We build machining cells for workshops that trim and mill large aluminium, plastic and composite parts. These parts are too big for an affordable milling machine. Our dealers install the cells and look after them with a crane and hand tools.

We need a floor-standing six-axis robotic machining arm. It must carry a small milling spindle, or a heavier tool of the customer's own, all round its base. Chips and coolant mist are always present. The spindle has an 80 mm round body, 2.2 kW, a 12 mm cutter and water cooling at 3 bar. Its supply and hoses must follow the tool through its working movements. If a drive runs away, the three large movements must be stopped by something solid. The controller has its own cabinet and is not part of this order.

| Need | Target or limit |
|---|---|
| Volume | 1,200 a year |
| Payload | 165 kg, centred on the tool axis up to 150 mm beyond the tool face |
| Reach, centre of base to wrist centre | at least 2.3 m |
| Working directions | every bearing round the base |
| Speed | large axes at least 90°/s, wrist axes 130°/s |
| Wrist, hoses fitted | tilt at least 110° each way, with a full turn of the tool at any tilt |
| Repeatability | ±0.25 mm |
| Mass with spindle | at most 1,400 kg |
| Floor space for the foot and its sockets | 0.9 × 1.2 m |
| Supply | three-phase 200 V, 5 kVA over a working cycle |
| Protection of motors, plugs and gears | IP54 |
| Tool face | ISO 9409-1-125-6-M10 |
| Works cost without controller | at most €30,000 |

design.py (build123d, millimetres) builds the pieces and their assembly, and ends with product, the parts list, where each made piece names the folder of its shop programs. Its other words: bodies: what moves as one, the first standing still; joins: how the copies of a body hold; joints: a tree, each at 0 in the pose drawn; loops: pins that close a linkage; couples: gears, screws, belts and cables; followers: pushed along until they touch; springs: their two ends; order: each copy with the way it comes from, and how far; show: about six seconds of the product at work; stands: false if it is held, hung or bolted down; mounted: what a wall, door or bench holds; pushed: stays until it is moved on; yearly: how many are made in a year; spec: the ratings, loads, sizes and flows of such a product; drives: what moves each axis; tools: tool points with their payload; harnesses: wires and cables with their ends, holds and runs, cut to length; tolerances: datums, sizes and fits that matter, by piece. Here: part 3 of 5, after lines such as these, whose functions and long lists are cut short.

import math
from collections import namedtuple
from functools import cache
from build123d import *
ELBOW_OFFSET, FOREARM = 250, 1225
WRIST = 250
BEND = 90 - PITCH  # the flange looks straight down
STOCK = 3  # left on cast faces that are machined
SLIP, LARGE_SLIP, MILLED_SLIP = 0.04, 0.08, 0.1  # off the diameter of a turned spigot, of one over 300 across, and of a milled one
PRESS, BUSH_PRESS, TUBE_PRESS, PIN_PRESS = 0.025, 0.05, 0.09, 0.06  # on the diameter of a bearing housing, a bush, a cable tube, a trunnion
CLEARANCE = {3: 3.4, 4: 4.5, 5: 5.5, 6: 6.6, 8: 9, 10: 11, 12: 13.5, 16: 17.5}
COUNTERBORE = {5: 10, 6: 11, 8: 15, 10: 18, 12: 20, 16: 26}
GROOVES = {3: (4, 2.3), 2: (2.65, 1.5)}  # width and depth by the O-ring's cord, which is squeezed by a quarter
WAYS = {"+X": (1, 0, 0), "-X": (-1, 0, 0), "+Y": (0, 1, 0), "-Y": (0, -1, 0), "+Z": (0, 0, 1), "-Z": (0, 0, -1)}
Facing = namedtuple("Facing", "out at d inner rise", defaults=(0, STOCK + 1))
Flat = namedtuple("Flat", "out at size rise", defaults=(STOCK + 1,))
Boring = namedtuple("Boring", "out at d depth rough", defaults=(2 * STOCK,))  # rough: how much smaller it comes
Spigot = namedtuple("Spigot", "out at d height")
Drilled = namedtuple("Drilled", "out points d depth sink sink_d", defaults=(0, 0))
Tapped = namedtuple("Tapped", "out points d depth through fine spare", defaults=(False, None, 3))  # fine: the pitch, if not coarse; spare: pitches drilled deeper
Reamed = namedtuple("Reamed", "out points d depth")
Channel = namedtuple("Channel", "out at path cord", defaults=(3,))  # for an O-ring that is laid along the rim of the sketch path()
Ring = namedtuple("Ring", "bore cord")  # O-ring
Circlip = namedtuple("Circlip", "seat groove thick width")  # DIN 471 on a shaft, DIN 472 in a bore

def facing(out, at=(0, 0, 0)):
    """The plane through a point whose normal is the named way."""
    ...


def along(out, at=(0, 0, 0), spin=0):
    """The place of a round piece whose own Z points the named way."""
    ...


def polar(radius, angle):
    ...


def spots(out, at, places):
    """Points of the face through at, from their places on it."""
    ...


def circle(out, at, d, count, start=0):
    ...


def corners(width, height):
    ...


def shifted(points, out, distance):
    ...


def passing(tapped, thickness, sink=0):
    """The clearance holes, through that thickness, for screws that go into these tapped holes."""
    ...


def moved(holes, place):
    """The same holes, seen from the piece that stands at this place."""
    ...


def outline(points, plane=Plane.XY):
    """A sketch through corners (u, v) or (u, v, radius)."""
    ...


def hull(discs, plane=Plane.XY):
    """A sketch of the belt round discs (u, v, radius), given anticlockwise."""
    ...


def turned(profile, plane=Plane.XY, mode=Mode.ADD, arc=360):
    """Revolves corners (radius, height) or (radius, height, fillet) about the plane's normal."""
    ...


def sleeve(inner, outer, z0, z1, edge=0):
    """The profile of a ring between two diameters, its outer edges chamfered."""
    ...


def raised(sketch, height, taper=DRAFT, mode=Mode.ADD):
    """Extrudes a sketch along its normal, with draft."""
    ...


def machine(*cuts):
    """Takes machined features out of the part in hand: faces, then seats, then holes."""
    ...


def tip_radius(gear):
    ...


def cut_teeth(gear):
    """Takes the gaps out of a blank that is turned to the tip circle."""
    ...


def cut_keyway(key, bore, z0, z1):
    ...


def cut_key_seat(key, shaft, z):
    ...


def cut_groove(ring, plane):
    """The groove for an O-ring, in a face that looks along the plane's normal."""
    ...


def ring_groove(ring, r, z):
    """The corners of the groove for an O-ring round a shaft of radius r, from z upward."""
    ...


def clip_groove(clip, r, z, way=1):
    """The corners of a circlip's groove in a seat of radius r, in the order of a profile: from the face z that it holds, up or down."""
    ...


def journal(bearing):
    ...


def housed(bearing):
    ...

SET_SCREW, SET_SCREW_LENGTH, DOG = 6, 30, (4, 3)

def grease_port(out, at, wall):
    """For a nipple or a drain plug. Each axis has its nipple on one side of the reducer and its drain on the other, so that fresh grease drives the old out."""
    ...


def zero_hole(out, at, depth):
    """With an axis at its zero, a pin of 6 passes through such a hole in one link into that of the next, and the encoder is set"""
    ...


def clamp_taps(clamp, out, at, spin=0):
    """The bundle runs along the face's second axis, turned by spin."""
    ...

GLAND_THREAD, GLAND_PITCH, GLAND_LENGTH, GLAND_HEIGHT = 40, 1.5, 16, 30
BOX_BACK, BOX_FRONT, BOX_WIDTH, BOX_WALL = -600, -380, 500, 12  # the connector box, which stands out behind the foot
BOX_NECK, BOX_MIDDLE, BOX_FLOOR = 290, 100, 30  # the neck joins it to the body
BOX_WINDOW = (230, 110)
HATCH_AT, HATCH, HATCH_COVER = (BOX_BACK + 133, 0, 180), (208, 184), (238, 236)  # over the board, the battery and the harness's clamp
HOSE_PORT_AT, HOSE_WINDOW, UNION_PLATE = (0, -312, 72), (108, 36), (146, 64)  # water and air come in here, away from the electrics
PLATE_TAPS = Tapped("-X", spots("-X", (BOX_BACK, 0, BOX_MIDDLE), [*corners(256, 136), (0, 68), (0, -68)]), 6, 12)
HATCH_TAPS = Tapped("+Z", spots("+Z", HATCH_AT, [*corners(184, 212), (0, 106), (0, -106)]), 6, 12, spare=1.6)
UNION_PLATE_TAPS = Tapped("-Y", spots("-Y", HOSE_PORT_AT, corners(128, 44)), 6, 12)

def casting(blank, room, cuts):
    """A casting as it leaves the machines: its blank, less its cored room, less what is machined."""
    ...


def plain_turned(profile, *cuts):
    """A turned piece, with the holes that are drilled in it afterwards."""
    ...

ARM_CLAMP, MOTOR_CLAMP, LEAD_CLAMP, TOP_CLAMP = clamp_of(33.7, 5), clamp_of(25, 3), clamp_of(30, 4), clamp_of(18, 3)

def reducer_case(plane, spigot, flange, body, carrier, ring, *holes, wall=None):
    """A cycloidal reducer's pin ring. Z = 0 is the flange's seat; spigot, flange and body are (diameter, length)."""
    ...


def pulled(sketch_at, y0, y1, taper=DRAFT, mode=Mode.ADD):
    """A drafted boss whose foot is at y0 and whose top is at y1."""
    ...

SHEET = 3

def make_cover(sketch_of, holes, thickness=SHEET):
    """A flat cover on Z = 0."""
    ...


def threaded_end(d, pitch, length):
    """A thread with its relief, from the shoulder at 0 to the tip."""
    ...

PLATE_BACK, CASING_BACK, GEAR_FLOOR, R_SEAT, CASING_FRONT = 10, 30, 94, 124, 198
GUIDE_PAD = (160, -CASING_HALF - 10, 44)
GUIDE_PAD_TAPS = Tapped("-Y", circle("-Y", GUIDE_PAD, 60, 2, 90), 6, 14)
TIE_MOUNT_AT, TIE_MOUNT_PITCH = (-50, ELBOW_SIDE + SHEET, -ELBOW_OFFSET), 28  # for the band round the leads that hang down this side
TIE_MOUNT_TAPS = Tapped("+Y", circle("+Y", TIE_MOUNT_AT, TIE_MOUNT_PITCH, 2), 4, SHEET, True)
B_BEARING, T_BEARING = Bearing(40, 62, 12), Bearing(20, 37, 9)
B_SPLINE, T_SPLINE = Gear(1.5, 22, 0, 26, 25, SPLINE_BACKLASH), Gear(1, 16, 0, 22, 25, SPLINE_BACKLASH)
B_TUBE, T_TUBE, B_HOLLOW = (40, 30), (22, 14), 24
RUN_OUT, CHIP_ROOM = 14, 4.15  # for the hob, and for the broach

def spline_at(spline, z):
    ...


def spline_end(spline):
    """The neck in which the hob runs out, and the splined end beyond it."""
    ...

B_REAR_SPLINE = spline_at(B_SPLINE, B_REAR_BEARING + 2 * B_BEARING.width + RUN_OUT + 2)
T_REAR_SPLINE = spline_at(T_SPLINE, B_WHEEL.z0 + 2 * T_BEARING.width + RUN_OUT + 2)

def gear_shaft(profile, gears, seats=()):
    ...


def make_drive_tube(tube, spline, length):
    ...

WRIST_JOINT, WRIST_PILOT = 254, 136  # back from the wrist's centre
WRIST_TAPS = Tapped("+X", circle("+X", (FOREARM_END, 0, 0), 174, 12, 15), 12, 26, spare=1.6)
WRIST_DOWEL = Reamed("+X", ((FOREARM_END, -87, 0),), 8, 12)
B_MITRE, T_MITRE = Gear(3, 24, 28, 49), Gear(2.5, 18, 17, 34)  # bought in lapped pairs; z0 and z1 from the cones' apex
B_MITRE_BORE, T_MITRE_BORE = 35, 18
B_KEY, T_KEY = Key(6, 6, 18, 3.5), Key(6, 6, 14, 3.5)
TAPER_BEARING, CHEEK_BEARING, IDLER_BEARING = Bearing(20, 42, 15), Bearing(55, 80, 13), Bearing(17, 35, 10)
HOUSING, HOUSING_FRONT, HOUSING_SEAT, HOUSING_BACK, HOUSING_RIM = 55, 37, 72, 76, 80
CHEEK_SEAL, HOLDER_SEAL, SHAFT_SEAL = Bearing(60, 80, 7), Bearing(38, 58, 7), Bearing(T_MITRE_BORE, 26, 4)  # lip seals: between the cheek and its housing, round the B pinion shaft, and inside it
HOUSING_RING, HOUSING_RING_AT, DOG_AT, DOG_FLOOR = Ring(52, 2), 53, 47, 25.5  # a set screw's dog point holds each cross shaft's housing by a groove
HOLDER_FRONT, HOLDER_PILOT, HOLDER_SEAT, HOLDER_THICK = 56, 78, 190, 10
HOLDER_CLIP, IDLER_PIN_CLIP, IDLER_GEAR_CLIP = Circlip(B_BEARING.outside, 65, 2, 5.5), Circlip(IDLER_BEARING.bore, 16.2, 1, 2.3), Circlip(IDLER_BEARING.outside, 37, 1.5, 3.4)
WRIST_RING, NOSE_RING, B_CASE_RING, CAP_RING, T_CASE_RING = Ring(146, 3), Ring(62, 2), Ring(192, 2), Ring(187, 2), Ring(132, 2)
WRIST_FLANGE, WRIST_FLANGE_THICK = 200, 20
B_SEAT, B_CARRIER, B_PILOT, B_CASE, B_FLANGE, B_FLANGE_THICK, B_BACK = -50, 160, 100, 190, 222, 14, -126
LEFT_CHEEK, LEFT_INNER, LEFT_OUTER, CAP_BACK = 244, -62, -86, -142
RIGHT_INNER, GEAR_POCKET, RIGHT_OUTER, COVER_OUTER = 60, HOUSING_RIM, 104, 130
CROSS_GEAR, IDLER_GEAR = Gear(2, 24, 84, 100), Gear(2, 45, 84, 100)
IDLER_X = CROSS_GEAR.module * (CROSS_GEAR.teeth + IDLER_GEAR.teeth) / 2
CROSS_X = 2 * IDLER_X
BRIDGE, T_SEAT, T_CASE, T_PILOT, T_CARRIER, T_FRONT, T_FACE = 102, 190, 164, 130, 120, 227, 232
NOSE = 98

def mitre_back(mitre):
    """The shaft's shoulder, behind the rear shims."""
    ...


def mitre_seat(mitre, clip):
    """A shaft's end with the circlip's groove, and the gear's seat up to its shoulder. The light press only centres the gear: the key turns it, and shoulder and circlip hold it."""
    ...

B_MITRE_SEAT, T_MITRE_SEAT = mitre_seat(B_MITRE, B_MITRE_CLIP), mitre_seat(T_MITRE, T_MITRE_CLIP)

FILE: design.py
B_NUT_AT, B_NUT = HOLDER_FRONT + 2 * B_BEARING.width, (40, 53, 11)
HOLDER_SEAL_AT, SHAFT_SEAL_AT = B_NUT_AT + 16, B_MITRE_SEAT[0][1]
SEAL_TRACK = 2  # where these two seals run, and this far to each side, the shafts are hardened and ground without lead
B_FRONT_SPLINE = spline_at(B_SPLINE, B_NUT_AT + 27 + RUN_OUT)
B_KEY_SEAT = (B_KEY, B_MITRE_BORE, (B_MITRE.z0 + B_MITRE.z1) / 2 + 0.5)
B_PINION_SHAFT = [(SHAFT_SEAL.outside / 2, SHAFT_SEAL_AT), *B_MITRE_SEAT, (23.4, mitre_back(B_MITRE)), (23.4, HOLDER_FRONT), (journal(B_BEARING), HOLDER_FRONT),
                  (journal(B_BEARING), B_NUT_AT - 3), (18.8, B_NUT_AT - 3), (18.8, B_NUT_AT), (20, B_NUT_AT), (20, B_NUT_AT + 13), (HOLDER_SEAL.bore / 2, B_NUT_AT + 14),
                  (HOLDER_SEAL.bore / 2, B_NUT_AT + 25), (tip_radius(B_SPLINE), B_NUT_AT + 27), *spline_end(B_FRONT_SPLINE), (B_HOLLOW / 2, B_FRONT_SPLINE.z1),
                  (B_HOLLOW / 2, SHAFT_SEAL_AT + SHAFT_SEAL.width), (SHAFT_SEAL.outside / 2, SHAFT_SEAL_AT + SHAFT_SEAL.width)]
T_KEY_SEAT = (T_KEY, T_MITRE_BORE, (T_MITRE.z0 + T_MITRE.z1) / 2 + 0.5)
SPUR_KEY_SEAT = (T_KEY, T_MITRE_BORE, (HOUSING_RIM + CROSS_GEAR.z1) / 2)
MITRE_END, MITRE_SEAT = T_MITRE_SEAT[0][1], [*T_MITRE_SEAT, (13, mitre_back(T_MITRE)), (13, HOUSING_FRONT), (journal(TAPER_BEARING), HOUSING_FRONT)]
CROSS_NUT, NOSE_NUT, NUT_THREAD = (15, 25, 9), (17, 28, 9), 12
CROSS_SHAFT = [(0, MITRE_END), *MITRE_SEAT, (journal(TAPER_BEARING), HOUSING_BACK - 1.5), (journal(TAPER_BEARING) - 0.5, HOUSING_BACK - 1), (T_MITRE_BORE / 2, HOUSING_BACK - 1), (T_MITRE_BORE / 2, CROSS_GEAR.z1 - 2),
               *[(r, z + CROSS_GEAR.z1 - 2) for r, z in threaded_end(CROSS_NUT[0], 1, NUT_THREAD)]]
# The nose shaft reaches back through the B pinion shaft. That leaves the T tube short enough to run free: it would whirl at 3,100 rpm, and turns at up to 2,280.
NOSE_REACH, NOSE_LAND, NOSE_PILOT = 170, SHAFT_SEAL.bore / 2 - 0.02, 14
NOSE_SPLINE = T_SPLINE._replace(z0=-NOSE_REACH - T_SPLINE.z1, z1=-NOSE_REACH)
NOSE_SHAFT = [(0, NOSE_SPLINE.z0 - NOSE_PILOT), (3.5, NOSE_SPLINE.z0 - NOSE_PILOT), (6.5, NOSE_SPLINE.z0 - 6), (6.5, NOSE_SPLINE.z0), *[(r, NOSE_SPLINE.z0 + NOSE_SPLINE.z1 - z) for r, z in spline_end(NOSE_SPLINE)[::-1]],
              (NOSE_LAND - 0.8, RUN_OUT - NOSE_REACH), (NOSE_LAND, RUN_OUT - NOSE_REACH + 2), (NOSE_LAND, MITRE_END), *MITRE_SEAT[1:], (journal(TAPER_BEARING), HOUSING_BACK - 2.5), (journal(TAPER_BEARING) - 0.5, HOUSING_BACK - 2),
              *[(r, z + HOUSING_BACK - 2) for r, z in threaded_end(NOSE_NUT[0], 1, NUT_THREAD)]]


@cache
def make_b_pinion_shaft():
    return gear_shaft(B_PINION_SHAFT, (B_FRONT_SPLINE,), (B_KEY_SEAT,))


@cache
def make_cross_shaft():
    return gear_shaft(CROSS_SHAFT, (), (T_KEY_SEAT, SPUR_KEY_SEAT))


@cache
def make_nose_shaft():
    return gear_shaft(NOSE_SHAFT, (NOSE_SPLINE,), (T_KEY_SEAT,))


B_TUBE_AT, T_TUBE_AT = B_REAR_SPLINE.z0, T_REAR_SPLINE.z0
B_TUBE_LENGTH, T_TUBE_LENGTH = FOREARM - B_FRONT_SPLINE.z0 - B_TUBE_AT, FOREARM + NOSE_SPLINE.z1 - T_TUBE_AT


def make_b_drive_tube():
    return make_drive_tube(B_TUBE, B_SPLINE, B_TUBE_LENGTH)


def make_t_drive_tube():
    return make_drive_tube(T_TUBE, T_SPLINE, T_TUBE_LENGTH)


TAPER_SEATS = (HOUSING_FRONT, HOUSING_BACK - TAPER_BEARING.width)
HOUSING_FIT, DOG_GROOVE = (HOUSING + PRESS) / 2, (DOG_AT - 2.1, DOG_AT + 2.1)
GEAR_HOUSING = [(TAPER_BEARING.outside / 2 + 0.5, HOUSING_FRONT), (HOUSING / 2 - 0.6, HOUSING_FRONT), (HOUSING_FIT, HOUSING_FRONT + 1.5),
                (HOUSING_FIT, DOG_GROOVE[0]), (DOG_FLOOR, DOG_GROOVE[0]), (DOG_FLOOR, DOG_GROOVE[1]), (HOUSING_FIT, DOG_GROOVE[1]), *ring_groove(HOUSING_RING, HOUSING_FIT, HOUSING_RING_AT),
                (HOUSING_FIT, HOUSING_SEAT), (CHEEK_SEAL.bore / 2, HOUSING_SEAT), (CHEEK_SEAL.bore / 2, HOUSING_RIM - 0.5), (CHEEK_SEAL.bore / 2 - 0.5, HOUSING_RIM),
                (TAPER_BEARING.outside / 2 + 0.5, HOUSING_RIM), (housed(TAPER_BEARING), HOUSING_RIM - 0.5), (housed(TAPER_BEARING), TAPER_SEATS[1]), (18, TAPER_SEATS[1]),
                (18, HOUSING_FRONT + TAPER_BEARING.width), (housed(TAPER_BEARING), HOUSING_FRONT + TAPER_BEARING.width), (housed(TAPER_BEARING), HOUSING_FRONT + 0.5)]
HOLDER_TAPS = Tapped("-X", circle("-X", (-HOLDER_SEAT, 0, 0), 92, 4, 45), 6, 12)
HOLDER_HOLES = passing(HOLDER_TAPS, HOLDER_THICK)
HOLDER_END, HOLDER_RING, HOLDER_RING_AT = HOLDER_FRONT - 5, Ring(75, 2), HOLDER_SEAT - 16
BEARING_HOLDER = [(B_BEARING.outside / 2 + 0.5, HOLDER_END), (36, HOLDER_END), (37, HOLDER_END + 1), (37, HOLDER_SEAT - 28), (HOLDER_PILOT / 2 - SLIP / 2, HOLDER_SEAT - 24),
                  *ring_groove(HOLDER_RING, HOLDER_PILOT / 2 - SLIP / 2, HOLDER_RING_AT), (HOLDER_PILOT / 2 - SLIP / 2, HOLDER_SEAT), (52, HOLDER_SEAT),
                  (52, HOLDER_SEAT + HOLDER_THICK - 1), (51, HOLDER_SEAT + HOLDER_THICK), (28, HOLDER_SEAT + HOLDER_THICK), (28, HOLDER_SEAL_AT + HOLDER_SEAL.width),
                  (HOLDER_SEAL.outside / 2, HOLDER_SEAL_AT + HOLDER_SEAL.width), (HOLDER_SEAL.outside / 2, B_NUT_AT), (housed(B_BEARING), B_NUT_AT),
                  *clip_groove(HOLDER_CLIP, housed(B_BEARING), HOLDER_FRONT, -1), (housed(B_BEARING), HOLDER_END + 0.5)]
CROSS_HUB = 31  # bears on the taper bearing's cone, and is thick enough over its keyway to keep a soft core
CROSS_SPUR = [(T_MITRE_BORE / 2 + 0.51, HOUSING_BACK), (CROSS_HUB / 2, HOUSING_BACK), (CROSS_HUB / 2, CROSS_GEAR.z0), (tip_radius(CROSS_GEAR), CROSS_GEAR.z0), (tip_radius(CROSS_GEAR), CROSS_GEAR.z1), (T_MITRE_BORE / 2 + 0.51, CROSS_GEAR.z1),
              (T_MITRE_BORE / 2 + 0.01, CROSS_GEAR.z1 - 0.5), (T_MITRE_BORE / 2 + 0.01, HOUSING_BACK + 0.5)]
IDLER_SEAT = IDLER_GEAR.z0 + 2
IDLER_TOP = IDLER_SEAT + IDLER_BEARING.width
IDLER_SPUR = [(16, IDLER_GEAR.z0), (tip_radius(IDLER_GEAR), IDLER_GEAR.z0), (tip_radius(IDLER_GEAR), IDLER_GEAR.z1), (IDLER_BEARING.outside / 2 + 0.5, IDLER_GEAR.z1), (housed(IDLER_BEARING), IDLER_GEAR.z1 - 0.5),
              *clip_groove(IDLER_GEAR_CLIP, housed(IDLER_BEARING), IDLER_TOP), (housed(IDLER_BEARING), IDLER_SEAT), (16, IDLER_SEAT)]
IDLER_FOOT, IDLER_FIT, COVER_INNER = 16, 0.04, COVER_OUTER - 10
# The pin reaches up to the cover, which keeps it in its hole.
IDLER_PIN = [(0, RIGHT_INNER + 2), (IDLER_FOOT / 2 - 0.5, RIGHT_INNER + 2), ((IDLER_FOOT + IDLER_FIT) / 2, RIGHT_INNER + 3), ((IDLER_FOOT + IDLER_FIT) / 2, GEAR_POCKET), (11, GEAR_POCKET), (11, IDLER_SEAT), (journal(IDLER_BEARING), IDLER_SEAT),
             *clip_groove(IDLER_PIN_CLIP, journal(IDLER_BEARING), IDLER_TOP), (journal(IDLER_BEARING), IDLER_GEAR.z1 - 1), (7.5, IDLER_GEAR.z1 + 1), (7.5, COVER_INNER - 2), (6.5, COVER_INNER - 1), (0, COVER_INNER - 1)]


@cache
def make_gear_housing():
    return plain_turned(GEAR_HOUSING)


@cache
def make_bearing_holder():
    return plain_turned(BEARING_HOLDER, moved(HOLDER_HOLES, along("-X")))


@cache
def make_cross_gear():
    with BuildPart() as gear:
        turned(CROSS_SPUR)
        cut_teeth(CROSS_GEAR)
        cut_keyway(T_KEY, T_MITRE_BORE, HOUSING_BACK, CROSS_GEAR.z1)
    return gear.part


@cache
def make_idler_gear():
    return gear_shaft(IDLER_SPUR, (IDLER_GEAR,))


@cache
def make_idler_pin():
    return plain_turned(IDLER_PIN)


WRIST_HOLES = moved(passing(WRIST_TAPS, WRIST_FLANGE_THICK), Pos(FOREARM, 0, 0))
WRIST_SEAT = Facing("+X", (WRIST_FLANGE_THICK - WRIST_JOINT, 0, 0), WRIST_FLANGE + 8, 149, 6)  # for the washers
WRIST_DOWEL_HOLE = Reamed("-X", ((-WRIST_JOINT, *WRIST_DOWEL.points[0][1:]),), WRIST_DOWEL.d + 0.02, WRIST_FLANGE_THICK + 2)
B_CARRIER_TAPS = Tapped("-Y", spots("-Y", (0, B_SEAT, 0), [polar(64, side + 27 * k) for side in (90, 270) for k in (-1.5, -0.5, 0.5, 1.5)]), 12, 27, spare=1.6)
B_DRAIN, B_ZERO_X = grease_port("-Z", (0, 0, -74.5), 30), -131
NOSE_TAPS = Tapped("+X", circle("+X", (HOUSING_SEAT, 0, 0), 78, 4, 45), 5, 10)
SIDE_BOSS = RIGHT_INNER - 1
DOG_TAPS = [Tapped("+Z", ((x, DOG_AT, top),), SET_SCREW, top - DOG_FLOOR, True) for x, top in ((0, 68), (CROSS_X, 63))]  # in the wrist base, in the tilting body
WRIST_GROOVE = Facing("-X", (GROOVES[3][1] - WRIST_JOINT, 0, 0), WRIST_RING.bore + 3 + GROOVES[3][0], WRIST_RING.bore + 3 - GROOVES[3][0], GROOVES[3][1] + 0.1)
B_SEAL_RADIUS, B_SEAL_FRONT = 75, HOUSING_SEAT - 7


def carrier_seal_outline():
    """Round the B carrier's screws, and flattened behind the nose cap's face, which cuts the seat short."""
    with BuildSketch() as sketch:
        Circle(B_SEAL_RADIUS)
        split(bisect_by=facing("+X", (B_SEAL_FRONT, 0, 0)), keep=Keep.BOTTOM)
        fillet(sketch.vertices().group_by(Axis.X)[-1], 20)
    return sketch.sketch


CARRIER_CHANNEL = Channel("-Y", (0, B_SEAT, 0), carrier_seal_outline)
WRIST_BASE_CUTS = [
    Facing("-X", (-WRIST_JOINT, 0, 0), WRIST_FLANGE + 8, WRIST_PILOT), WRIST_GROOVE, Spigot("-X", (-WRIST_JOINT, 0, 0), WRIST_PILOT - MILLED_SLIP, 6),
    Facing("-X", (-HOLDER_SEAT, 0, 0), 108, HOLDER_PILOT - 12), Boring("-X", (-HOLDER_SEAT, 0, 0), HOLDER_PILOT, 27), HOLDER_TAPS, WRIST_HOLES, WRIST_DOWEL_HOLE,
    Flat("+X", (HOUSING_SEAT, 0, 0), (116, 144)), Boring("+X", (HOUSING_SEAT, 0, 0), HOUSING, HOUSING_SEAT - HOUSING_FRONT + 4), NOSE_TAPS,
    Facing("-Y", (0, B_SEAT, 0), 204, B_PILOT - 12), Boring("-Y", (0, B_SEAT, 0), B_PILOT, 7, 10), CARRIER_CHANNEL, B_CARRIER_TAPS,
    Facing("+Y", (0, SIDE_BOSS, 0), 74), Boring("+Y", (0, SIDE_BOSS, 0), HOUSING, SIDE_BOSS - HOUSING_FRONT + 4), zero_hole("-Y", (B_ZERO_X, -57, 0), 11), DOG_TAPS[0], B_DRAIN]


@cache
def wrist_base_blank():
    back, seat = -WRIST_JOINT - STOCK, B_SEAT - STOCK
    with BuildPart() as base:
        turned([(0, seat), (98, seat), (97, B_SEAT + 12, 6), (76, B_SEAT + 26, 20), (70, SIDE_BOSS - 5, 22), (34, SIDE_BOSS - 5), (32, SIDE_BOSS + STOCK), (0, SIDE_BOSS + STOCK)], facing("+Y"))
        turned([(0, back - 3), (WRIST_PILOT / 2 + STOCK, back - 3), (WRIST_PILOT / 2 + STOCK, back), (WRIST_FLANGE / 2, back), (WRIST_FLANGE / 2, WRIST_FLANGE_THICK + 2 - WRIST_JOINT, 2), (73, WRIST_FLANGE_THICK + 2 - WRIST_JOINT, 3), (72, -188, 60),
                (56, -132, 80), (50, -88, 100), (NOSE / 2 + 1, 30), (NOSE / 2, HOUSING_SEAT + STOCK), (0, HOUSING_SEAT + STOCK)], facing("+X"))
        x, y, top = DOG_TAPS[0].points[0]
        turned([(0, top - 30), (8, top - 30), (6.5, top), (0, top)], Plane((x, y, 0)))  # a boss for the set screw
        split(bisect_by=facing("+X", (HOUSING_SEAT + STOCK, 0, 0)), keep=Keep.BOTTOM)
    return base.part


@cache
def wrist_base_room():
    pilot, small = HOLDER_PILOT / 2 - STOCK, HOUSING / 2 - STOCK
    with BuildPart() as room:
        turned([(0, -WRIST_JOINT - 50), (57, -WRIST_JOINT - 50), (55, -HOLDER_SEAT - STOCK), (pilot, -HOLDER_SEAT - STOCK), (pilot, 26 - HOLDER_SEAT), (40, 26 - HOLDER_SEAT), (40, -10), (small, 0), (small, HOUSING_SEAT + 40), (0, HOUSING_SEAT + 40)], facing("+X"))
        turned([(0, B_SEAT - 40), (45, B_SEAT - 40), (45, 41, 4), (small, 41), (small, SIDE_BOSS + 35), (0, SIDE_BOSS + 35)], facing("+Y"))
    return room.part


@cache
def make_wrist_base():
    return casting(wrist_base_blank(), wrist_base_room(), [*WRIST_BASE_CUTS, WRIST_SEAT])


NOSE_HOLES = passing(NOSE_TAPS, 22, 16)
NOSE_STEP = HOUSING_SEAT + GROOVES[NOSE_RING.cord][1]
# The cap stands over the collar of the nose shaft's housing, and keeps it from creeping out.
NOSE_CAP = [(0, HOUSING_BACK + 12), (16, HOUSING_BACK + 12), (16, HOUSING_RIM + 1), (22, HOUSING_RIM + 1), (22, HOUSING_RIM + 0.15), (30.6, HOUSING_RIM + 0.15), (30.6, NOSE_STEP), (33.4, NOSE_STEP), (33.4, HOUSING_SEAT),
            (NOSE / 2, HOUSING_SEAT), (NOSE / 2, HOUSING_SEAT + 2), (38, HOUSING_SEAT + 16, 24), (16, HOUSING_SEAT + 25, 50), (0, HOUSING_SEAT + 25)]


@cache
def make_nose_cap():
    return plain_turned(NOSE_CAP, moved(NOSE_HOLES, along("+X")))


B_CASE_TAPS = Tapped("-Y", circle("-Y", (0, LEFT_OUTER, 0), 206, 16, 11.25), 8, 20, spare=4)  # the drill comes through the ring
SHIELD = [(-66, -44, 40), (8, -14, 90), (CROSS_X + 12, -32, 30), (CROSS_X + 12, 32, 30), (8, 14, 90), (-66, 44, 40)]  # the gear case: discs (along the hand, across it, radius)
WRIST_COVER_TAPS = Tapped("+Y", tuple((x, RIGHT_OUTER, side * z) for x, z in ((-80, 58), (42, 86), (160, 42)) for side in (1, -1)), 6, 12)
T_CASE_TAPS = Tapped("+X", circle("+X", (T_SEAT, 0, 0), 147, 12, 15), 8, 16)
GEAR_ROOM = [(0, 0, 43), (IDLER_X, 0, tip_radius(IDLER_GEAR) + 4), (CROSS_X, 0, 33)]

TILTING_CUTS = [
    Facing("-Y", (0, LEFT_OUTER, 0), LEFT_CHEEK + 8, B_CASE - 12), Boring("-Y", (0, LEFT_OUTER, 0), B_CASE, LEFT_INNER - LEFT_OUTER + 1), B_CASE_TAPS,
    Flat("+Y", (37, RIGHT_OUTER, 0), (296, 218)), WRIST_COVER_TAPS,
    Boring("+Y", (0, GEAR_POCKET + 1, 0), CHEEK_BEARING.outside - 0.02, GEAR_POCKET - RIGHT_INNER + 2),
    Facing("+Y", (IDLER_X, GEAR_POCKET, 0), 30), Reamed("+Y", ((IDLER_X, GEAR_POCKET, 0),), IDLER_FOOT, GEAR_POCKET - RIGHT_INNER + 1),
    Facing("+Y", (CROSS_X, HOUSING_SEAT, 0), 63, 0, 12), Boring("+Y", (CROSS_X, HOUSING_SEAT, 0), HOUSING, HOUSING_SEAT - 13),
    Facing("+X", (T_SEAT, 0, 0), T_CASE + 10, T_PILOT - 12), Boring("+X", (T_SEAT, 0, 0), T_PILOT, 15), T_CASE_TAPS, zero_hole("-Y", (B_ZERO_X, LEFT_OUTER + 1, 0), LEFT_INNER - LEFT_OUTER - 2), DOG_TAPS[1]]


def gear_room_outline(plane):
    return hull([GEAR_ROOM[0], (IDLER_X, -4, GEAR_ROOM[1][2] - 3), GEAR_ROOM[2], (IDLER_X, 4, GEAR_ROOM[1][2] - 3)], plane)


@cache
def tilting_blank():
    with BuildPart() as body:
        turned([(0, LEFT_OUTER - STOCK), (LEFT_CHEEK / 2, LEFT_OUTER - STOCK), (LEFT_CHEEK / 2, LEFT_INNER, 4), (0, LEFT_INNER)], facing("+Y"))
        loft([outline([(y1, half, 8), (y0, half, 8), (y0, -half, 8), (y1, -half, 8)], facing("+X", (x, 0, 0))) for x, y0, y1, half in ((72, LEFT_OUTER + 1, LEFT_INNER - 1, 94), (124, LEFT_OUTER + 1, LEFT_INNER - 1, 66), (176, -72, -50, 36))], ruled=True)
        pulled(lambda plane: hull([(-126, 0, 14), (-90, 0, 34)], plane), LEFT_INNER - 1, LEFT_OUTER + 1, 0)  # the lug for the B axis's zero pin
        pulled(lambda plane: hull(SHIELD, plane), RIGHT_INNER, RIGHT_OUTER + STOCK, 0)
        loft([outline([(y, z, radius) for y, z in ((RIGHT_INNER + 12, half), (LEFT_INNER - 8, half), (LEFT_INNER - 8, -half), (RIGHT_INNER + 12, -half))], facing("+X", (x, 0, 0))) for x, half, radius in ((BRIDGE, 38, 8), (128, 58, 12), (166, 68, 24))], ruled=True)
        turned([(0, 142), (62, 142), (T_CASE / 2, 166, 10), (T_CASE / 2, T_SEAT + STOCK), (0, T_SEAT + STOCK)], facing("+X"))
    return body.part


@cache
def tilting_room():
    small = HOUSING / 2 - STOCK
    with BuildPart() as room:
        pulled(gear_room_outline, GEAR_POCKET + 1, RIGHT_OUTER + 40, 0)
        turned(sleeve(0, B_CASE - 2 * STOCK, LEFT_OUTER - 30, LEFT_INNER + 1), facing("+Y"))
        turned(sleeve(0, CHEEK_BEARING.outside - 2 * STOCK, RIGHT_INNER - 1, GEAR_POCKET + 2), facing("+Y"))
        turned([(0, CROSS_X - 28), (30, CROSS_X - 28, 12), (32, 160), (T_PILOT / 2 - STOCK - 6, T_SEAT - 17), (T_PILOT / 2 - STOCK, T_SEAT - 17), (T_PILOT / 2 - STOCK, T_SEAT + 40), (0, T_SEAT + 40)], facing("+X"))
        turned(sleeve(0, 2 * small, 0, GEAR_POCKET + 2), facing("+Y", (CROSS_X, 0, 0)))
    return room.part


@cache
def make_tilting_body():
    return casting(tilting_blank(), tilting_room(), TILTING_CUTS)


COVER_SEAT = 10
WRIST_COVER_HOLES = passing(WRIST_COVER_TAPS, COVER_SEAT)
T_GREASE = grease_port("+Y", (42, COVER_OUTER - 1, 0), 12)


def cover_seal_outline():
    return hull([(0, 0, 58), (IDLER_X, -4, 53), (CROSS_X, 0, 37), (IDLER_X, 4, 53)])


COVER_CHANNEL = Channel("-Y", (0, RIGHT_OUTER, 0), cover_seal_outline)
WRIST_COVER_CUTS = [Flat("-Y", (37, RIGHT_OUTER, 0), (296, 218)), COVER_CHANNEL, *[Facing("+Y", point, 15, 0, COVER_OUTER - RIGHT_OUTER) for point in WRIST_COVER_HOLES.points], WRIST_COVER_HOLES,
                    *[Facing("+Y", point, 18) for point in T_GREASE.points], T_GREASE]


@cache
def wrist_cover_blank():
    with BuildPart() as cover:
        pulled(lambda plane: hull(SHIELD, plane), RIGHT_OUTER - STOCK, COVER_OUTER)
        fillet(cover.faces().sort_by(Axis.Y)[-1].edges(), 9)
    return cover.part


@cache
def wrist_cover_room():
    with BuildPart() as room:
        for end in (COVER_INNER, RIGHT_OUTER - 25):
            pulled(lambda plane: hull([(0, 0, 52), (CROSS_X - 4, 0, 28)], plane), RIGHT_OUTER - STOCK, end, 8)
    return room.part


@cache
def make_wrist_cover():
    return casting(wrist_cover_blank(), wrist_cover_room(), WRIST_COVER_CUTS)


B_FLANGE_BACK = LEFT_OUTER - B_FLANGE_THICK
B_CASE_HOLES = passing(B_CASE_TAPS, B_FLANGE_THICK)
B_CARRIER_HOLES = passing(B_CARRIER_TAPS, B_SEAT - B_BACK, 20)
CAP_HOLES = Drilled("-Y", shifted(B_CASE_TAPS.points, "-Y", LEFT_OUTER - CAP_BACK), CLEARANCE[8], B_FLANGE_BACK - CAP_BACK, 4, 18)
B_GREASE = grease_port("-Y", (-50, CAP_BACK, 0), 10)
CAP_RING_AT = 8 - B_FLANGE_BACK
CAP_MOUTH, CAP_FLOOR = 1 - LEFT_OUTER, -CAP_BACK - 9
CAP_SEATS = [Facing("-Z", (0, 0, CAP_MOUTH), LEFT_CHEEK + 8), Boring("-Z", (0, 0, CAP_MOUTH), B_FLANGE + 2, -B_FLANGE_BACK - CAP_MOUTH), Boring("-Z", (0, 0, -B_FLANGE_BACK), B_CASE + 0.06, CAP_FLOOR + B_FLANGE_BACK - 1)]
CAP_LAND = LEFT_CHEEK - 1, 7  # turned, where the gate was
CAP_CUTS = [moved(cut, along("-Y")) for cut in (CAP_HOLES, B_GREASE)]


@cache
def cap_blank():
    with BuildPart() as cap:
        turned([(0, CAP_MOUTH - STOCK), (LEFT_CHEEK / 2, CAP_MOUTH - STOCK), (LEFT_CHEEK / 2 - 2, -CAP_BACK, 8), (0, -CAP_BACK)])
    return cap.part


@cache
def cap_room():
    step, bore = (seat.d / 2 - STOCK for seat in CAP_SEATS[1:])
    with BuildPart() as room:
        turned([(0, CAP_MOUTH - 30), (step - 1, CAP_MOUTH - 30), (step, CAP_MOUTH - STOCK), (step, -B_FLANGE_BACK - STOCK), (bore, -B_FLANGE_BACK - STOCK), (bore, CAP_FLOOR), (0, CAP_FLOOR)])
    return room.part


@cache
def make_reducer_cap():
    with BuildPart() as cap:
        add(casting(cap_blank(), cap_room(), [*CAP_SEATS, *CAP_CUTS]))
        turned(sleeve(CAP_LAND[0], LEFT_CHEEK + 8, CAP_MOUTH - 1, CAP_MOUTH + CAP_LAND[1]), mode=Mode.SUBTRACT)
    return cap.part


@cache
def make_b_case():
    back = LEFT_OUTER - B_BACK + 5
    access = moved(Drilled("-Y", shifted(B_CARRIER_HOLES.points, "-Y", 5), COUNTERBORE[12], 4), Rot(0, BEND, 0))
    with BuildPart() as case:
        add(reducer_case(facing("-Y", (0, LEFT_OUTER, 0)), (B_CASE, LEFT_INNER - LEFT_OUTER + 4), (B_FLANGE, B_FLANGE_THICK), (B_CASE, back), B_CARRIER, B_CASE_RING, B_CASE_HOLES, access, wall=sleeve(B_INPUT + 0.1, B_CARRIER + 2, back - 4, back)))
        turned(ring_groove(CAP_RING, B_CASE / 2, CAP_RING_AT), facing("-Y"), Mode.SUBTRACT)
    return case.part


B_INPUT = 40


@cache
def make_b_carrier():
    r = B_PILOT / 2 - SLIP / 2
    with BuildPart() as carrier:
        turned([(30, -B_SEAT - 5), (r - 1, -B_SEAT - 5), (r, -B_SEAT - 4), (r, -B_SEAT), (B_CARRIER / 2, -B_SEAT), (B_CARRIER / 2, -B_BACK), (B_INPUT / 2 + 0.05, -B_BACK), (B_INPUT / 2 + 0.05, mitre_back(B_MITRE) + 2), (30, mitre_back(B_MITRE) + 2)], facing("-Y"))
        machine(B_CARRIER_HOLES)
    return carrier.part


@cache
def make_input_shaft(mitre, clip, d, end, seat, collar=None):
    """Sold with the reducer, and keyed for the mitre gear."""
    front = mitre_seat(mitre, clip)
    with BuildPart() as shaft:
        turned([(0, front[0][1]), *front, (d / 2, mitre_back(mitre)), (d / 2, end), (0, end)])
        if collar:
            turned(sleeve(0, *collar))
        cut_key_seat(*seat)
    return shaft.part


T_CASE_HOLES = passing(T_CASE_TAPS, T_FRONT - T_SEAT, 9)
T_CARRIER_TAPS = Tapped("+X", circle("+X", (T_FACE, 0, 0), 104, 12, 15), 8, 16)
T_WALL, T_ZERO = 9, polar(73.5, 210)
T_DRAIN = grease_port("+X", (T_FACE, 0, 0), T_WALL)
T_INPUT, T_COLLAR = 24, (34, T_SEAT - CROSS_X, T_SEAT - CROSS_X + 8)


@cache
def make_t_case():
    r = T_PILOT / 2 - SLIP / 2
    with BuildPart() as case:
        turned([(T_CARRIER / 2 + 0.1, T_SEAT - 13), (r - 1, T_SEAT - 13), (r, T_SEAT - 12), (r, T_SEAT), (T_CASE / 2, T_SEAT), (T_CASE / 2, T_FRONT, 1), (T_CARRIER / 2 + 0.1, T_FRONT)], facing("+X"))
        machine(T_CASE_HOLES, zero_hole("+X", (T_FRONT, *T_ZERO), 10))
        cut_groove(T_CASE_RING, facing("-X", (T_SEAT, 0, 0)))
    return case.part


@cache
def make_t_carrier():
    r = T_CARRIER / 2 - SLIP / 2
    with BuildPart() as carrier:
        turned([(T_INPUT / 2 + 0.05, T_SEAT - 12), (r, T_SEAT - 12), (r, T_FACE - 0.5), (r - 0.5, T_FACE), (0, T_FACE), (0, T_FACE - T_WALL), (T_INPUT / 2 + 0.05, T_FACE - T_WALL)], facing("+X"))
        turned(sleeve(0, T_COLLAR[0] + 0.2, T_COLLAR[1] - 0.03, T_COLLAR[2] + 0.03), facing("+X", (CROSS_X, 0, 0)), Mode.SUBTRACT)
        machine(T_CARRIER_TAPS, T_DRAIN)
    return carrier.part


# The tool face is ISO 9409-1-125-6-M10.
FLANGE, FLANGE_PILOT = 160, 80
FLANGE_HOLES = passing(T_CARRIER_TAPS, WRIST - T_FACE, 9)
TOOL_TAPS = Tapped("+X", circle("+X", (WRIST, 0, 0), 125, 6), 10, 13.5, spare=1.6)
TOOL_DOWEL = Reamed("+X", spots("+X", (WRIST, 0, 0), [polar(62.5, 90)]), 10, 10)
TOOL_FLANGE = [(0, T_FACE), (T_CARRIER / 2, T_FACE), (T_CARRIER / 2, T_FRONT + 2.5), (T_CARRIER / 2 + 0.5, T_FRONT + 2), (FLANGE / 2 - 1, T_FRONT + 2), (FLANGE / 2, T_FRONT + 3), (FLANGE / 2, WRIST - 1), (FLANGE / 2 - 1, WRIST),
               (FLANGE_PILOT / 2 + 0.8, WRIST), (FLANGE_PILOT / 2, WRIST - 0.8), (FLANGE_PILOT / 2, WRIST - 8), (0, WRIST - 8)]
FLANGE_CUTS = [moved(cut, along("+X")) for cut in (FLANGE_HOLES, TOOL_TAPS, TOOL_DOWEL, zero_hole("+X", (WRIST, *T_ZERO), WRIST - T_FRONT - 2), Drilled("+X", ((WRIST - 8, 0, 0),), 12, WRIST - 8 - T_FACE))]


@cache
def make_tool_flange():
    return plain_turned(TOOL_FLANGE, *FLANGE_CUTS)


# ---------------------------------------------------------------- spindle and its bracket
ADAPTER, ADAPTER_FACE = 170, WRIST + 20
SPINDLE, SPINDLE_X, SPINDLE_FRONT, SPINDLE_BACK, SPINDLE_END = 80, WRIST + 76, -92, 96, 186
CLAMP_Y, CLAMP_LENGTH, CLAMP_WIDTH, CLAMP_GAP, CLAMP_CAP = -38, 70, 124, 1, 92
CUTTER, CUTTER_LENGTH, CUTTER_TIP = 12, 83, -193
ADAPTER_HOLES = passing(TOOL_TAPS, ADAPTER_FACE - WRIST, 11)
SADDLE_TAPS = Tapped("+X", spots("+X", (ADAPTER_FACE, CLAMP_Y, 0), corners(32, 60)), 8, 13)
STRUT_TAPS = Tapped("+X", ((ADAPTER_FACE, 52, 26), (ADAPTER_FACE, 52, -26)), 8, 13)
SADDLE_DOWELS = Reamed("+X", ((ADAPTER_FACE, -48, 45), (ADAPTER_FACE, -48, -45)), 8, 12)
SADDLE_DOWEL_HOLES = SADDLE_DOWELS._replace(out="-X", d=8.02, depth=14)
ADAPTER_PROFILE = [(0, WRIST - 6), (FLANGE_PILOT / 2 - 1, WRIST - 6), (FLANGE_PILOT / 2 - SLIP / 2, WRIST - 5), (FLANGE_PILOT / 2 - SLIP / 2, WRIST), *sleeve(0, ADAPTER, WRIST, ADAPTER_FACE, 1)[1:]]
ADAPTER_CUTS = [moved(cut, along("+X")) for cut in (ADAPTER_HOLES, SADDLE_TAPS, SADDLE_DOWELS, STRUT_TAPS, TOOL_DOWEL._replace(points=shifted(TOOL_DOWEL.points, "+X", ADAPTER_FACE - WRIST), depth=ADAPTER_FACE - WRIST, d=10.02))]
SADDLE_HOLES = passing(SADDLE_TAPS, SPINDLE_X - CLAMP_GAP / 2 - ADAPTER_FACE, SPINDLE_X - CLAMP_GAP / 2 - ADAPTER_FACE - 14)
CLAMP_TAPS = Tapped("+X", spots("+X", (SPINDLE_X - CLAMP_GAP / 2, CLAMP_Y, 0), corners(44, 102)), 8, 20)
CLAMP_HOLES = passing(CLAMP_TAPS._replace(points=shifted(CLAMP_TAPS.points, "+X", CLAMP_GAP)), CLAMP_CAP - CLAMP_GAP / 2, CLAMP_CAP - CLAMP_GAP / 2 - 64)
CLAMP_SIDE = facing("-Y", (0, CLAMP_Y + CLAMP_LENGTH / 2, 0))
SADDLE_CORNERS = [(ADAPTER_FACE, -CLAMP_WIDTH / 2), (SPINDLE_X - CLAMP_GAP / 2, -CLAMP_WIDTH / 2), (SPINDLE_X - CLAMP_GAP / 2, CLAMP_WIDTH / 2), (ADAPTER_FACE, CLAMP_WIDTH / 2)]
CAP_CORNERS = [(SPINDLE_X + CLAMP_GAP / 2, -CLAMP_WIDTH / 2), (SPINDLE_X + CLAMP_CAP, -CLAMP_WIDTH / 2), (SPINDLE_X + CLAMP_CAP, CLAMP_WIDTH / 2), (SPINDLE_X + CLAMP_GAP / 2, CLAMP_WIDTH / 2)]
SPINDLE_PLACE = along("-Y", (SPINDLE_X, 0, 0))


@cache
def make_tool_adapter():
    return plain_turned(ADAPTER_PROFILE, *ADAPTER_CUTS)


def clamp_half(points, *cuts):
    with BuildPart() as half:
        raised(outline(points, CLAMP_SIDE), CLAMP_LENGTH, 0)
        turned(sleeve(0, SPINDLE, 0, 2 * CLAMP_LENGTH), Plane(SPINDLE_PLACE), Mode.SUBTRACT)
        machine(*cuts)
    return half.part


@cache
def make_spindle_saddle():
    return clamp_half(SADDLE_CORNERS, SADDLE_HOLES, CLAMP_TAPS, SADDLE_DOWEL_HOLES)


@cache
def make_spindle_clamp():
    return clamp_half(CAP_CORNERS, CLAMP_HOLES)


COLLET_NUT_AT = -SPINDLE_FRONT + 30
COLLET_TAPER, COLLET_NOSE = [(10.5, 0), (6.9, -26)], (7.3, 5.5)


WATER_ELBOWS = [(SPINDLE / 2 + 16, y, -12) for y in (9, -9)]  # in and out; they point to the back
WATER_PORTS, AIR_PORT = shifted(WATER_ELBOWS, "-Z", 16), (SPINDLE / 2 + 14, 0, 82)
SPINDLE_SOCKET = (0, -SPINDLE / 2 - 18, -SPINDLE_BACK - 24)


@cache
def make_spindle_body():
    """Z runs toward the cutter."""
    r, front = SPINDLE / 2, -SPINDLE_FRONT
    with BuildPart() as body:
        turned([(0, -SPINDLE_BACK), (r, -SPINDLE_BACK), (r, front - 2), (r - 2, front), (29, front), (27, front + 14), (14.05, front + 14), (14.05, -60), (0, -60)])
        turned(sleeve(0, 12, -16, 0, 1), facing("+X", AIR_PORT))
        for corner, port in zip(WATER_ELBOWS, WATER_PORTS):
            turned(sleeve(0, 14, -20, 7, 1), facing("+X", corner))
            turned(sleeve(0, 12, -16, 0, 1), facing("-Z", port))
    return body.part


@cache
def make_spindle_cap():
    with BuildPart() as cap:
        turned([(0, -SPINDLE_END), (SPINDLE / 2 - 4, -SPINDLE_END, 6), (SPINDLE / 2 + 2, -SPINDLE_END + 40, 30), (SPINDLE / 2 + 2, -SPINDLE_BACK, 2), (0, -SPINDLE_BACK)])
        turned(sleeve(0, 19, -22, 0), facing("-Y", SPINDLE_SOCKET))
    return cap.part


@cache
def make_spindle_shaft():
    """With the taper for an ER20 collet."""
    end = COLLET_NUT_AT + 14
    return plain_turned([(0, -59), (14, -59), (14, COLLET_NUT_AT - 2), (12.5, COLLET_NUT_AT - 2), (12.5, end), *[(r, z + end) for r, z in COLLET_TAPER], (0, end + COLLET_TAPER[1][1])])


@cache
def make_collet():
    with BuildPart() as collet:
        turned([COLLET_NOSE, *COLLET_TAPER, (CUTTER / 2 - 0.01, COLLET_TAPER[1][1]), (CUTTER / 2 - 0.01, COLLET_NOSE[1])])
        with PolarLocations(CUTTER / 2, 6):
            Box(CUTTER, 0.8, 44, mode=Mode.SUBTRACT)
    return collet.part


@cache
def make_collet_nut():
    with BuildPart() as nut:
        turned([(12.5, 0), (17, 0), (17, 14), (14, 20), (COLLET_NOSE[0], 20), (COLLET_NOSE[0], 14 + COLLET_NOSE[1]), (COLLET_TAPER[0][0], 14), (12.5, 14)])
        with Locations((0, 20, 14), (0, -20, 14)):
            Box(40, 10, 16, mode=Mode.SUBTRACT)
    return nut.part


@cache
def make_cutter():
    with BuildPart() as cutter:
        turned(sleeve(0, CUTTER, -CUTTER_TIP - CUTTER_LENGTH, -CUTTER_TIP))
        with Locations((0, 0, -CUTTER_TIP)), PolarLocations(CUTTER / 2, 3):
            Cylinder(3, 52, mode=Mode.SUBTRACT)
    return cutter.part


REGULATOR_INLET, REGULATOR_OUTLET = (26, -36, 40), (-26, -36, 40)
G_QUARTER, G_PITCH, G_LENGTH = 13.157, 1.337, 9  # G1/4


@cache
def make_regulator():
    """Filter regulator with its gauge and wall bracket. Z stands off the wall, and its bowl hangs toward -Y."""
    with BuildPart() as unit:
        raised(outline([(*corner, 4) for corner in corners(82, 26)]), 4, 0)
        raised(outline([(*corner, 2) for corner in corners(16, 20)]), 20, 0)
        with Locations((0, *REGULATOR_INLET[1:])):
            Box(2 * REGULATOR_INLET[0], 48, 48)
        Box(16, 20, 44, align=(Align.CENTER, Align.MAX, Align.MIN))
        turned([(0, 12), (17, 12), (16, -26, 4), (0, -26)], facing("-Y", (0, 0, 44)))
        turned([(0, 60), (22, 60), (22, 150, 14), (6, 156), (6, 168), (0, 168)], facing("-Y", (0, 0, 40)))
        turned(sleeve(0, 42, 64, 82, 2), facing("+Z", (0, -36, 0)))
        machine(Drilled("+Z", ((-34, 0, 4), (34, 0, 4)), CLEARANCE[6], 4), Drilled("-X", (REGULATOR_OUTLET,), G_QUARTER, G_LENGTH + 3))
    return unit.part


@cache
def make_air_coupling():
    """Shuts itself when no plug is in it."""
    with BuildPart() as coupling:
        with BuildSketch():
            RegularPolygon(9.5, 6, major_radius=False)
        extrude(amount=8)
        turned([(0, -G_LENGTH), (G_QUARTER / 2, -G_LENGTH), (G_QUARTER / 2, 0), (8, 0), (8, 12), (9.5, 12), (9.5, 30, 1), (5, 30), (5, 14), (0, 14)])
    return coupling.part


# ---------------------------------------------------------------- brackets for the conduit
STRUT_THICK, STRUT_END = 10, 282
TIE_MOUNT_BASE, TIE_MOUNT_HEIGHT = 3, 12
STRUT_PLACE = along("+X", (ADAPTER_FACE, 0, 0))
STRUT_HOLES = passing(STRUT_TAPS, STRUT_THICK)


def strut_outline():
    with BuildSketch() as sketch:
        add(outline([(34, -42, 8), (STRUT_END + 42, -42, 40), (STRUT_END + 42, 42, 40), (34, 42, 8)]))
        with Locations((STRUT_END, 0)):
            Circle(GLAND_THREAD / 2 + 0.25, mode=Mode.SUBTRACT)
    return sketch.sketch


@cache
def make_tie_mount():
    with BuildPart() as mount:
        raised(outline([(*corner, 4) for corner in corners(TIE_MOUNT_PITCH + 12, 14)]), TIE_MOUNT_BASE, 0)
        raised(outline([(*corner, 1) for corner in corners(14, 14)]), TIE_MOUNT_HEIGHT, 0)
        raised(outline(corners(9, 2.5), facing("+X", (-7, 0, TIE_MOUNT_HEIGHT - 3.5))), 14, 0, Mode.SUBTRACT)
        machine(moved(passing(TIE_MOUNT_TAPS, TIE_MOUNT_BASE), along("+Y", TIE_MOUNT_AT)))
    return mount.part


def make_conduit_strut():
    return make_cover(strut_outline, (moved(STRUT_HOLES, STRUT_PLACE),), STRUT_THICK)


# The conduit's lowest stretch is a swan neck of tube. It leads the conduit off round the T axis, which can then wind it up without a kink
NECK_WALL, NECK_START, NECK_THREAD = 3, -22, 34
NECK_FOOT, NECK_RADIUS, NECK_BEND, NECK_STRAIGHT, NECK_SPIN = 55, 120, 60, 60, 115
NECK_NUT = (GLAND_THREAD, 55, 8)
NECK_CENTRE = Pos(NECK_RADIUS, 0, NECK_START + NECK_FOOT)


def on_neck(angle, beyond=0):
    """The place on the neck's centre line at that angle of its bend, or beyond it."""
    return NECK_CENTRE * Rot(0, angle, 0) * Pos(-NECK_RADIUS, 0, beyond)


@cache
def make_swan_neck():
    with BuildPart() as neck:
        with BuildLine() as path:
            Line((0, 0, NECK_START), on_neck(0).position)
            ThreePointArc(*[on_neck(angle).position for angle in (0, NECK_BEND / 2, NECK_BEND)])
            Line(on_neck(NECK_BEND).position, on_neck(NECK_BEND, NECK_STRAIGHT).position)
        with BuildSketch(Plane.XY.offset(NECK_START)):
            Circle(GLAND_THREAD / 2)
            Circle(GLAND_THREAD / 2 - NECK_WALL, mode=Mode.SUBTRACT)
        sweep(path=path.line)
    return neck.part


Angle = namedtuple("Angle", "thickness radius width leg foot")  # the leg lies on Z = 0 along +X; the foot stands up from X = 0


@cache
def make_angle(angle, *cuts):
    t, r = angle.thickness, angle.radius
    with BuildPart() as bracket:
        extrude(outline([(0, 0, r + t), (angle.leg, 0), (angle.leg, t), (t, t, r), (t, angle.foot), (0, angle.foot)], Plane.XZ), angle.width / 2, both=True)
        machine(*cuts)
    return bracket.part


# The guide turns with the elbow, on the side that the lower arm never reaches. The conduit slides through its bush: R draws it out of the loop behind, whose spring takes it back
BRACKET = Angle(8, 10, 140, 160, 56)
BRACKET_PLACE = Location(Plane((CASING_FRONT, GUIDE_PAD[1], 30), WAYS["-Y"], WAYS["-X"]))
BRACKET_HOLES = passing(GUIDE_PAD_TAPS, BRACKET.thickness)
SLIDE_AT, SLIDE_BORE, SLIDE_CLIP = (CASING_FRONT, -212, 8), 56, Circlip(72, 69, 2.5, 6.8)
SLIDE_SEAT, SLIDE_CLIP_AT = SLIDE_CLIP.seat / 2 - 0.1, -BRACKET.thickness - 0.3
GUIDE_BUSH = [(SLIDE_BORE / 2, -18, 5), (SLIDE_SEAT - 1, -18), (SLIDE_SEAT, -17), *clip_groove(SLIDE_CLIP, SLIDE_SEAT, SLIDE_CLIP_AT, -1), (SLIDE_SEAT, 0), (42, 0), (42, 10, 2), (SLIDE_BORE / 2, 10, 9)]
TRUNK_CLAMP_AT, TRUNK_CLAMP_SPIN = (CASING_FRONT - BRACKET.thickness, -272, 62), 55  # holds the wrist motors' leads
TRUNK_CLAMP_TAPS = clamp_taps(LEAD_CLAMP, "-X", TRUNK_CLAMP_AT, TRUNK_CLAMP_SPIN)._replace(depth=BRACKET.thickness, through=True)
BRACKET_CUTS = tuple(moved(cut, BRACKET_PLACE) for cut in (BRACKET_HOLES, Drilled("+X", (SLIDE_AT,), SLIDE_CLIP.seat + 0.2, BRACKET.thickness), TRUNK_CLAMP_TAPS))


def make_guide_bracket():
    return make_angle(BRACKET, *BRACKET_CUTS)


@cache
def make_guide_bush():
    return plain_turned(GUIDE_BUSH)


# ---------------------------------------------------------------- connector plate, tray and encoder board
GASKET, GASKET_SQUEEZED = 2, 1.6
PANEL, PANEL_THICK = (276, 156), 4
PANEL_BACK = BOX_BACK - GASKET_SQUEEZED
PANEL_FACE = PANEL_BACK - PANEL_THICK
PANEL_GASKET_PLACE, PANEL_PLACE = (along("-X", (x, 0, BOX_MIDDLE)) for x in (BOX_BACK, PANEL_BACK))
PANEL_HOLES = passing(PLATE_TAPS, GASKET_SQUEEZED + PANEL_THICK)
HATCH_HOLES = passing(HATCH_TAPS, GASKET_SQUEEZED + SHEET)
HATCH_GASKET_PLACE = along("+Z", HATCH_AT)
HATCH_PLACE = HATCH_GASKET_PLACE * Pos(0, 0, GASKET_SQUEEZED)
Gasket = namedtuple("Gasket", "outside window holes")  # a frame with rounded corners
PANEL_GASKET = Gasket(PANEL, (BOX_WINDOW[0] + 4, BOX_WINDOW[1] + 4), moved(passing(PLATE_TAPS, GASKET), PANEL_GASKET_PLACE))
HATCH_GASKET = Gasket(HATCH_COVER, (HATCH[0] + 4, HATCH[1] + 4), moved(passing(HATCH_TAPS, GASKET), HATCH_GASKET_PLACE))
COVER_RADIUS, WINDOW_RADIUS = 10, 14
EARTH_WASHER = (6.4, 11, 0.7)  # DIN 6798 A
HAN_FLANGE, HAN_CUT_OUT, HAN_SCREWS, HAN_DEPTH = (113, 44), (82, 35), (103, 32), 30  # size 16 B bulkhead housings
HAN_AT = {"Power": (PANEL_FACE, 57.5, 135), "Wrist power": (PANEL_FACE, -57.5, 135), "Encoder": (PANEL_FACE, 57.5, 90)}
HAN_TAPS = Tapped("-X", tuple(point for at in HAN_AT.values() for point in spots("-X", at, corners(*HAN_SCREWS))), 4, PANEL_THICK, True)
TOOL_SOCKET_AT, TOOL_SOCKET_SCREWS = (PANEL_FACE, -40, 92), (20, 20)
TOOL_SOCKET_TAPS = Tapped("-X", spots("-X", TOOL_SOCKET_AT, corners(*TOOL_SOCKET_SCREWS)), 3, PANEL_THICK, True)
UNION, UNION_NUT = 14, (14, 17, 4)
UNION_PLATE_PLACE, UNION_PLATE_HOLES = along("-Y", HOSE_PORT_AT), passing(UNION_PLATE_TAPS, PANEL_THICK)
UNION_HOLES = Drilled("-Y", shifted(spots("-Y", HOSE_PORT_AT, [(26 * k - 39, 0) for k in range(4)]), "-Y", PANEL_THICK), UNION + 0.5, PANEL_THICK)
UNION_PLATE_CUTS = tuple(moved(cut, UNION_PLATE_PLACE) for cut in (UNION_PLATE_HOLES, UNION_HOLES))
TRAY = Angle(3, 3, 170, 130, 23)  # carries only the board and the battery
TRAY_PLACE = Pos(PANEL_BACK, 0, 48)
TRAY_HOLES = Drilled("-X", spots("-X", (PANEL_FACE, 0, 62), [(-70, 0), (70, 0)]), CLEARANCE[5], PANEL_THICK + TRAY.thickness)
TRAY_TOP = 48 + TRAY.thickness
BOARD, BOARD_THICK, BOARD_SCREWS, SPACER = (84, 124), 1.6, (74, 114), 8
BOARD_AT = (BOX_BACK + 78, 18, TRAY_TOP + SPACER)
BOARD_PLUGS = {**{f"J{k + 1}": (28 - 22 * (k % 2), 42 - 13 * k) for k in range(6)}, "J7": (-26, 8), "J8": (26, -44), "J9": (-26, -42)}
SPACER_TAPS = Tapped("+Z", spots("+Z", (*BOARD_AT[:2], TRAY_TOP), corners(*BOARD_SCREWS)), 3, TRAY.thickness, True)
BOARD_HOLES = Drilled("+Z", shifted(SPACER_TAPS.points, "+Z", SPACER + BOARD_THICK), 3.2, BOARD_THICK)
BATTERY, BATTERY_AT = (58, 20, 19), (BOX_BACK + 76, -70, TRAY_TOP)
BATTERY_TAPS = Tapped("+Z", spots("+Z", BATTERY_AT, [(-35, 0), (35, 0)]), 3, TRAY.thickness, True)
TRAY_CUTS = tuple(moved(cut, TRAY_PLACE) for cut in (TRAY_HOLES, SPACER_TAPS, BATTERY_TAPS))
PANEL_CUTS = tuple(moved(cut, PANEL_PLACE) for cut in (PANEL_HOLES, TRAY_HOLES, HAN_TAPS, TOOL_SOCKET_TAPS))


def panel_outline():
    local = lambda point: (PANEL_PLACE.inverse() * Pos(point)).position
    with BuildSketch() as sketch:
        RectangleRounded(*PANEL, COVER_RADIUS)
        with Locations(*[(local(at).X, local(at).Y) for at in HAN_AT.values()]):
            RectangleRounded(*HAN_CUT_OUT, 2, mode=Mode.SUBTRACT)
        with Locations((local(TOOL_SOCKET_AT).X, local(TOOL_SOCKET_AT).Y)):
            Circle(10, mode=Mode.SUBTRACT)
    return sketch.sketch


def make_connector_plate():
    return make_cover(panel_outline, PANEL_CUTS, PANEL_THICK)


def union_plate_outline():
    with BuildSketch() as sketch:
        RectangleRounded(*UNION_PLATE, 6)
    return sketch.sketch


def make_union_plate():
    return make_cover(union_plate_outline, UNION_PLATE_CUTS, PANEL_THICK)


def hatch_outline():
    with BuildSketch() as sketch:
        RectangleRounded(*HATCH_COVER, COVER_RADIUS)
    return sketch.sketch


def make_hatch_cover():
    return make_cover(hatch_outline, (moved(HATCH_HOLES, HATCH_PLACE),))


@cache
def make_gasket(gasket):
    with BuildPart() as frame:
        with BuildSketch():
            RectangleRounded(*gasket.outside, COVER_RADIUS)
            RectangleRounded(*gasket.window, WINDOW_RADIUS, mode=Mode.SUBTRACT)
        extrude(amount=GASKET)
        machine(gasket.holes)
    return frame.part


def make_plate_gasket():
    return make_gasket(PANEL_GASKET)


def make_hatch_gasket():
    return make_gasket(HATCH_GASKET)


def make_board_tray():
    return make_angle(TRAY, *TRAY_CUTS)


def board_outline():
    with BuildSketch() as sketch:
        RectangleRounded(*BOARD, 3)
    return sketch.sketch


def make_encoder_board():
    return make_cover(board_outline, (moved(BOARD_HOLES, Pos(BOARD_AT)),), BOARD_THICK)


@cache
def make_bulkhead_socket():
    width, height = HAN_CUT_OUT
    with BuildPart() as socket:
        raised(outline([(*corner, 3) for corner in corners(*HAN_FLANGE)]), 4, 0)
        raised(outline([(*corner, 5) for corner in corners(width + 9, height + 8)]), 29, 0)
        raised(outline([(*corner, 2) for corner in corners(width - 3, height - 1)], facing("-Z")), HAN_DEPTH - 12, 0)
        raised(outline([(*corner, 2) for corner in corners(width - 3, height - 1)], Plane.XY.offset(16)), 14, 0, Mode.SUBTRACT)
        machine(Drilled("+Z", spots("+Z", (0, 0, 4), corners(*HAN_SCREWS)), CLEARANCE[4], 4))
    return socket.part


@cache
def make_tool_socket():
    with BuildPart() as socket:
        raised(outline([(*corner, 3) for corner in corners(27, 27)]), 3, 0)
        turned([(0, -14), (9.8, -14), (9.8, 0), (10.5, 0), (10.5, 8), (11.5, 9), (11.5, 22), (9, 22), (9, 10), (0, 10)])
        machine(Drilled("+Z", spots("+Z", (0, 0, 3), corners(*TOOL_SOCKET_SCREWS)), CLEARANCE[3], 3))
    return socket.part


UNION_LENGTH = 16


@cache
def make_union():
    """Push-in bulkhead union for a hose of 6."""
    with BuildPart() as union:
        with BuildSketch():
            RegularPolygon(UNION_NUT[1] / 2, 6, major_radius=False)
        extrude(amount=6)
        turned([(0, -UNION_LENGTH), (UNION / 2, -UNION_LENGTH), (UNION / 2, 6), (5.5, 6), (5.5, 13), (0, 13)])
        turned(sleeve(0, 4, -UNION_LENGTH, 13), mode=Mode.SUBTRACT)
    return union.part


@cache
def make_battery():
    length, width, height = BATTERY
    with BuildPart() as pack:
        raised(outline([(*corner, 3) for corner in corners(length + 22, width - 8)]), 2, 0)
        raised(outline([(width / 2, 0), (width / 2, height, 8), (-width / 2, height, 8), (-width / 2, 0)], facing("+X", (-length / 2, 0, 0))), length, 0)
        machine(moved(passing(BATTERY_TAPS, 2), Pos(BATTERY_AT)))
    return pack.part


# ---------------------------------------------------------------- places
def screw_length(holes, engaged):
    """The longest stock screw that goes no further than this into the thread."""
    grip = holes.depth - holes.sink
    return max(length for length in (6, 8, 10, 12, 14, 16, 20, *range(25, 75, 5), 80, 90, 100) if length <= grip + engaged)
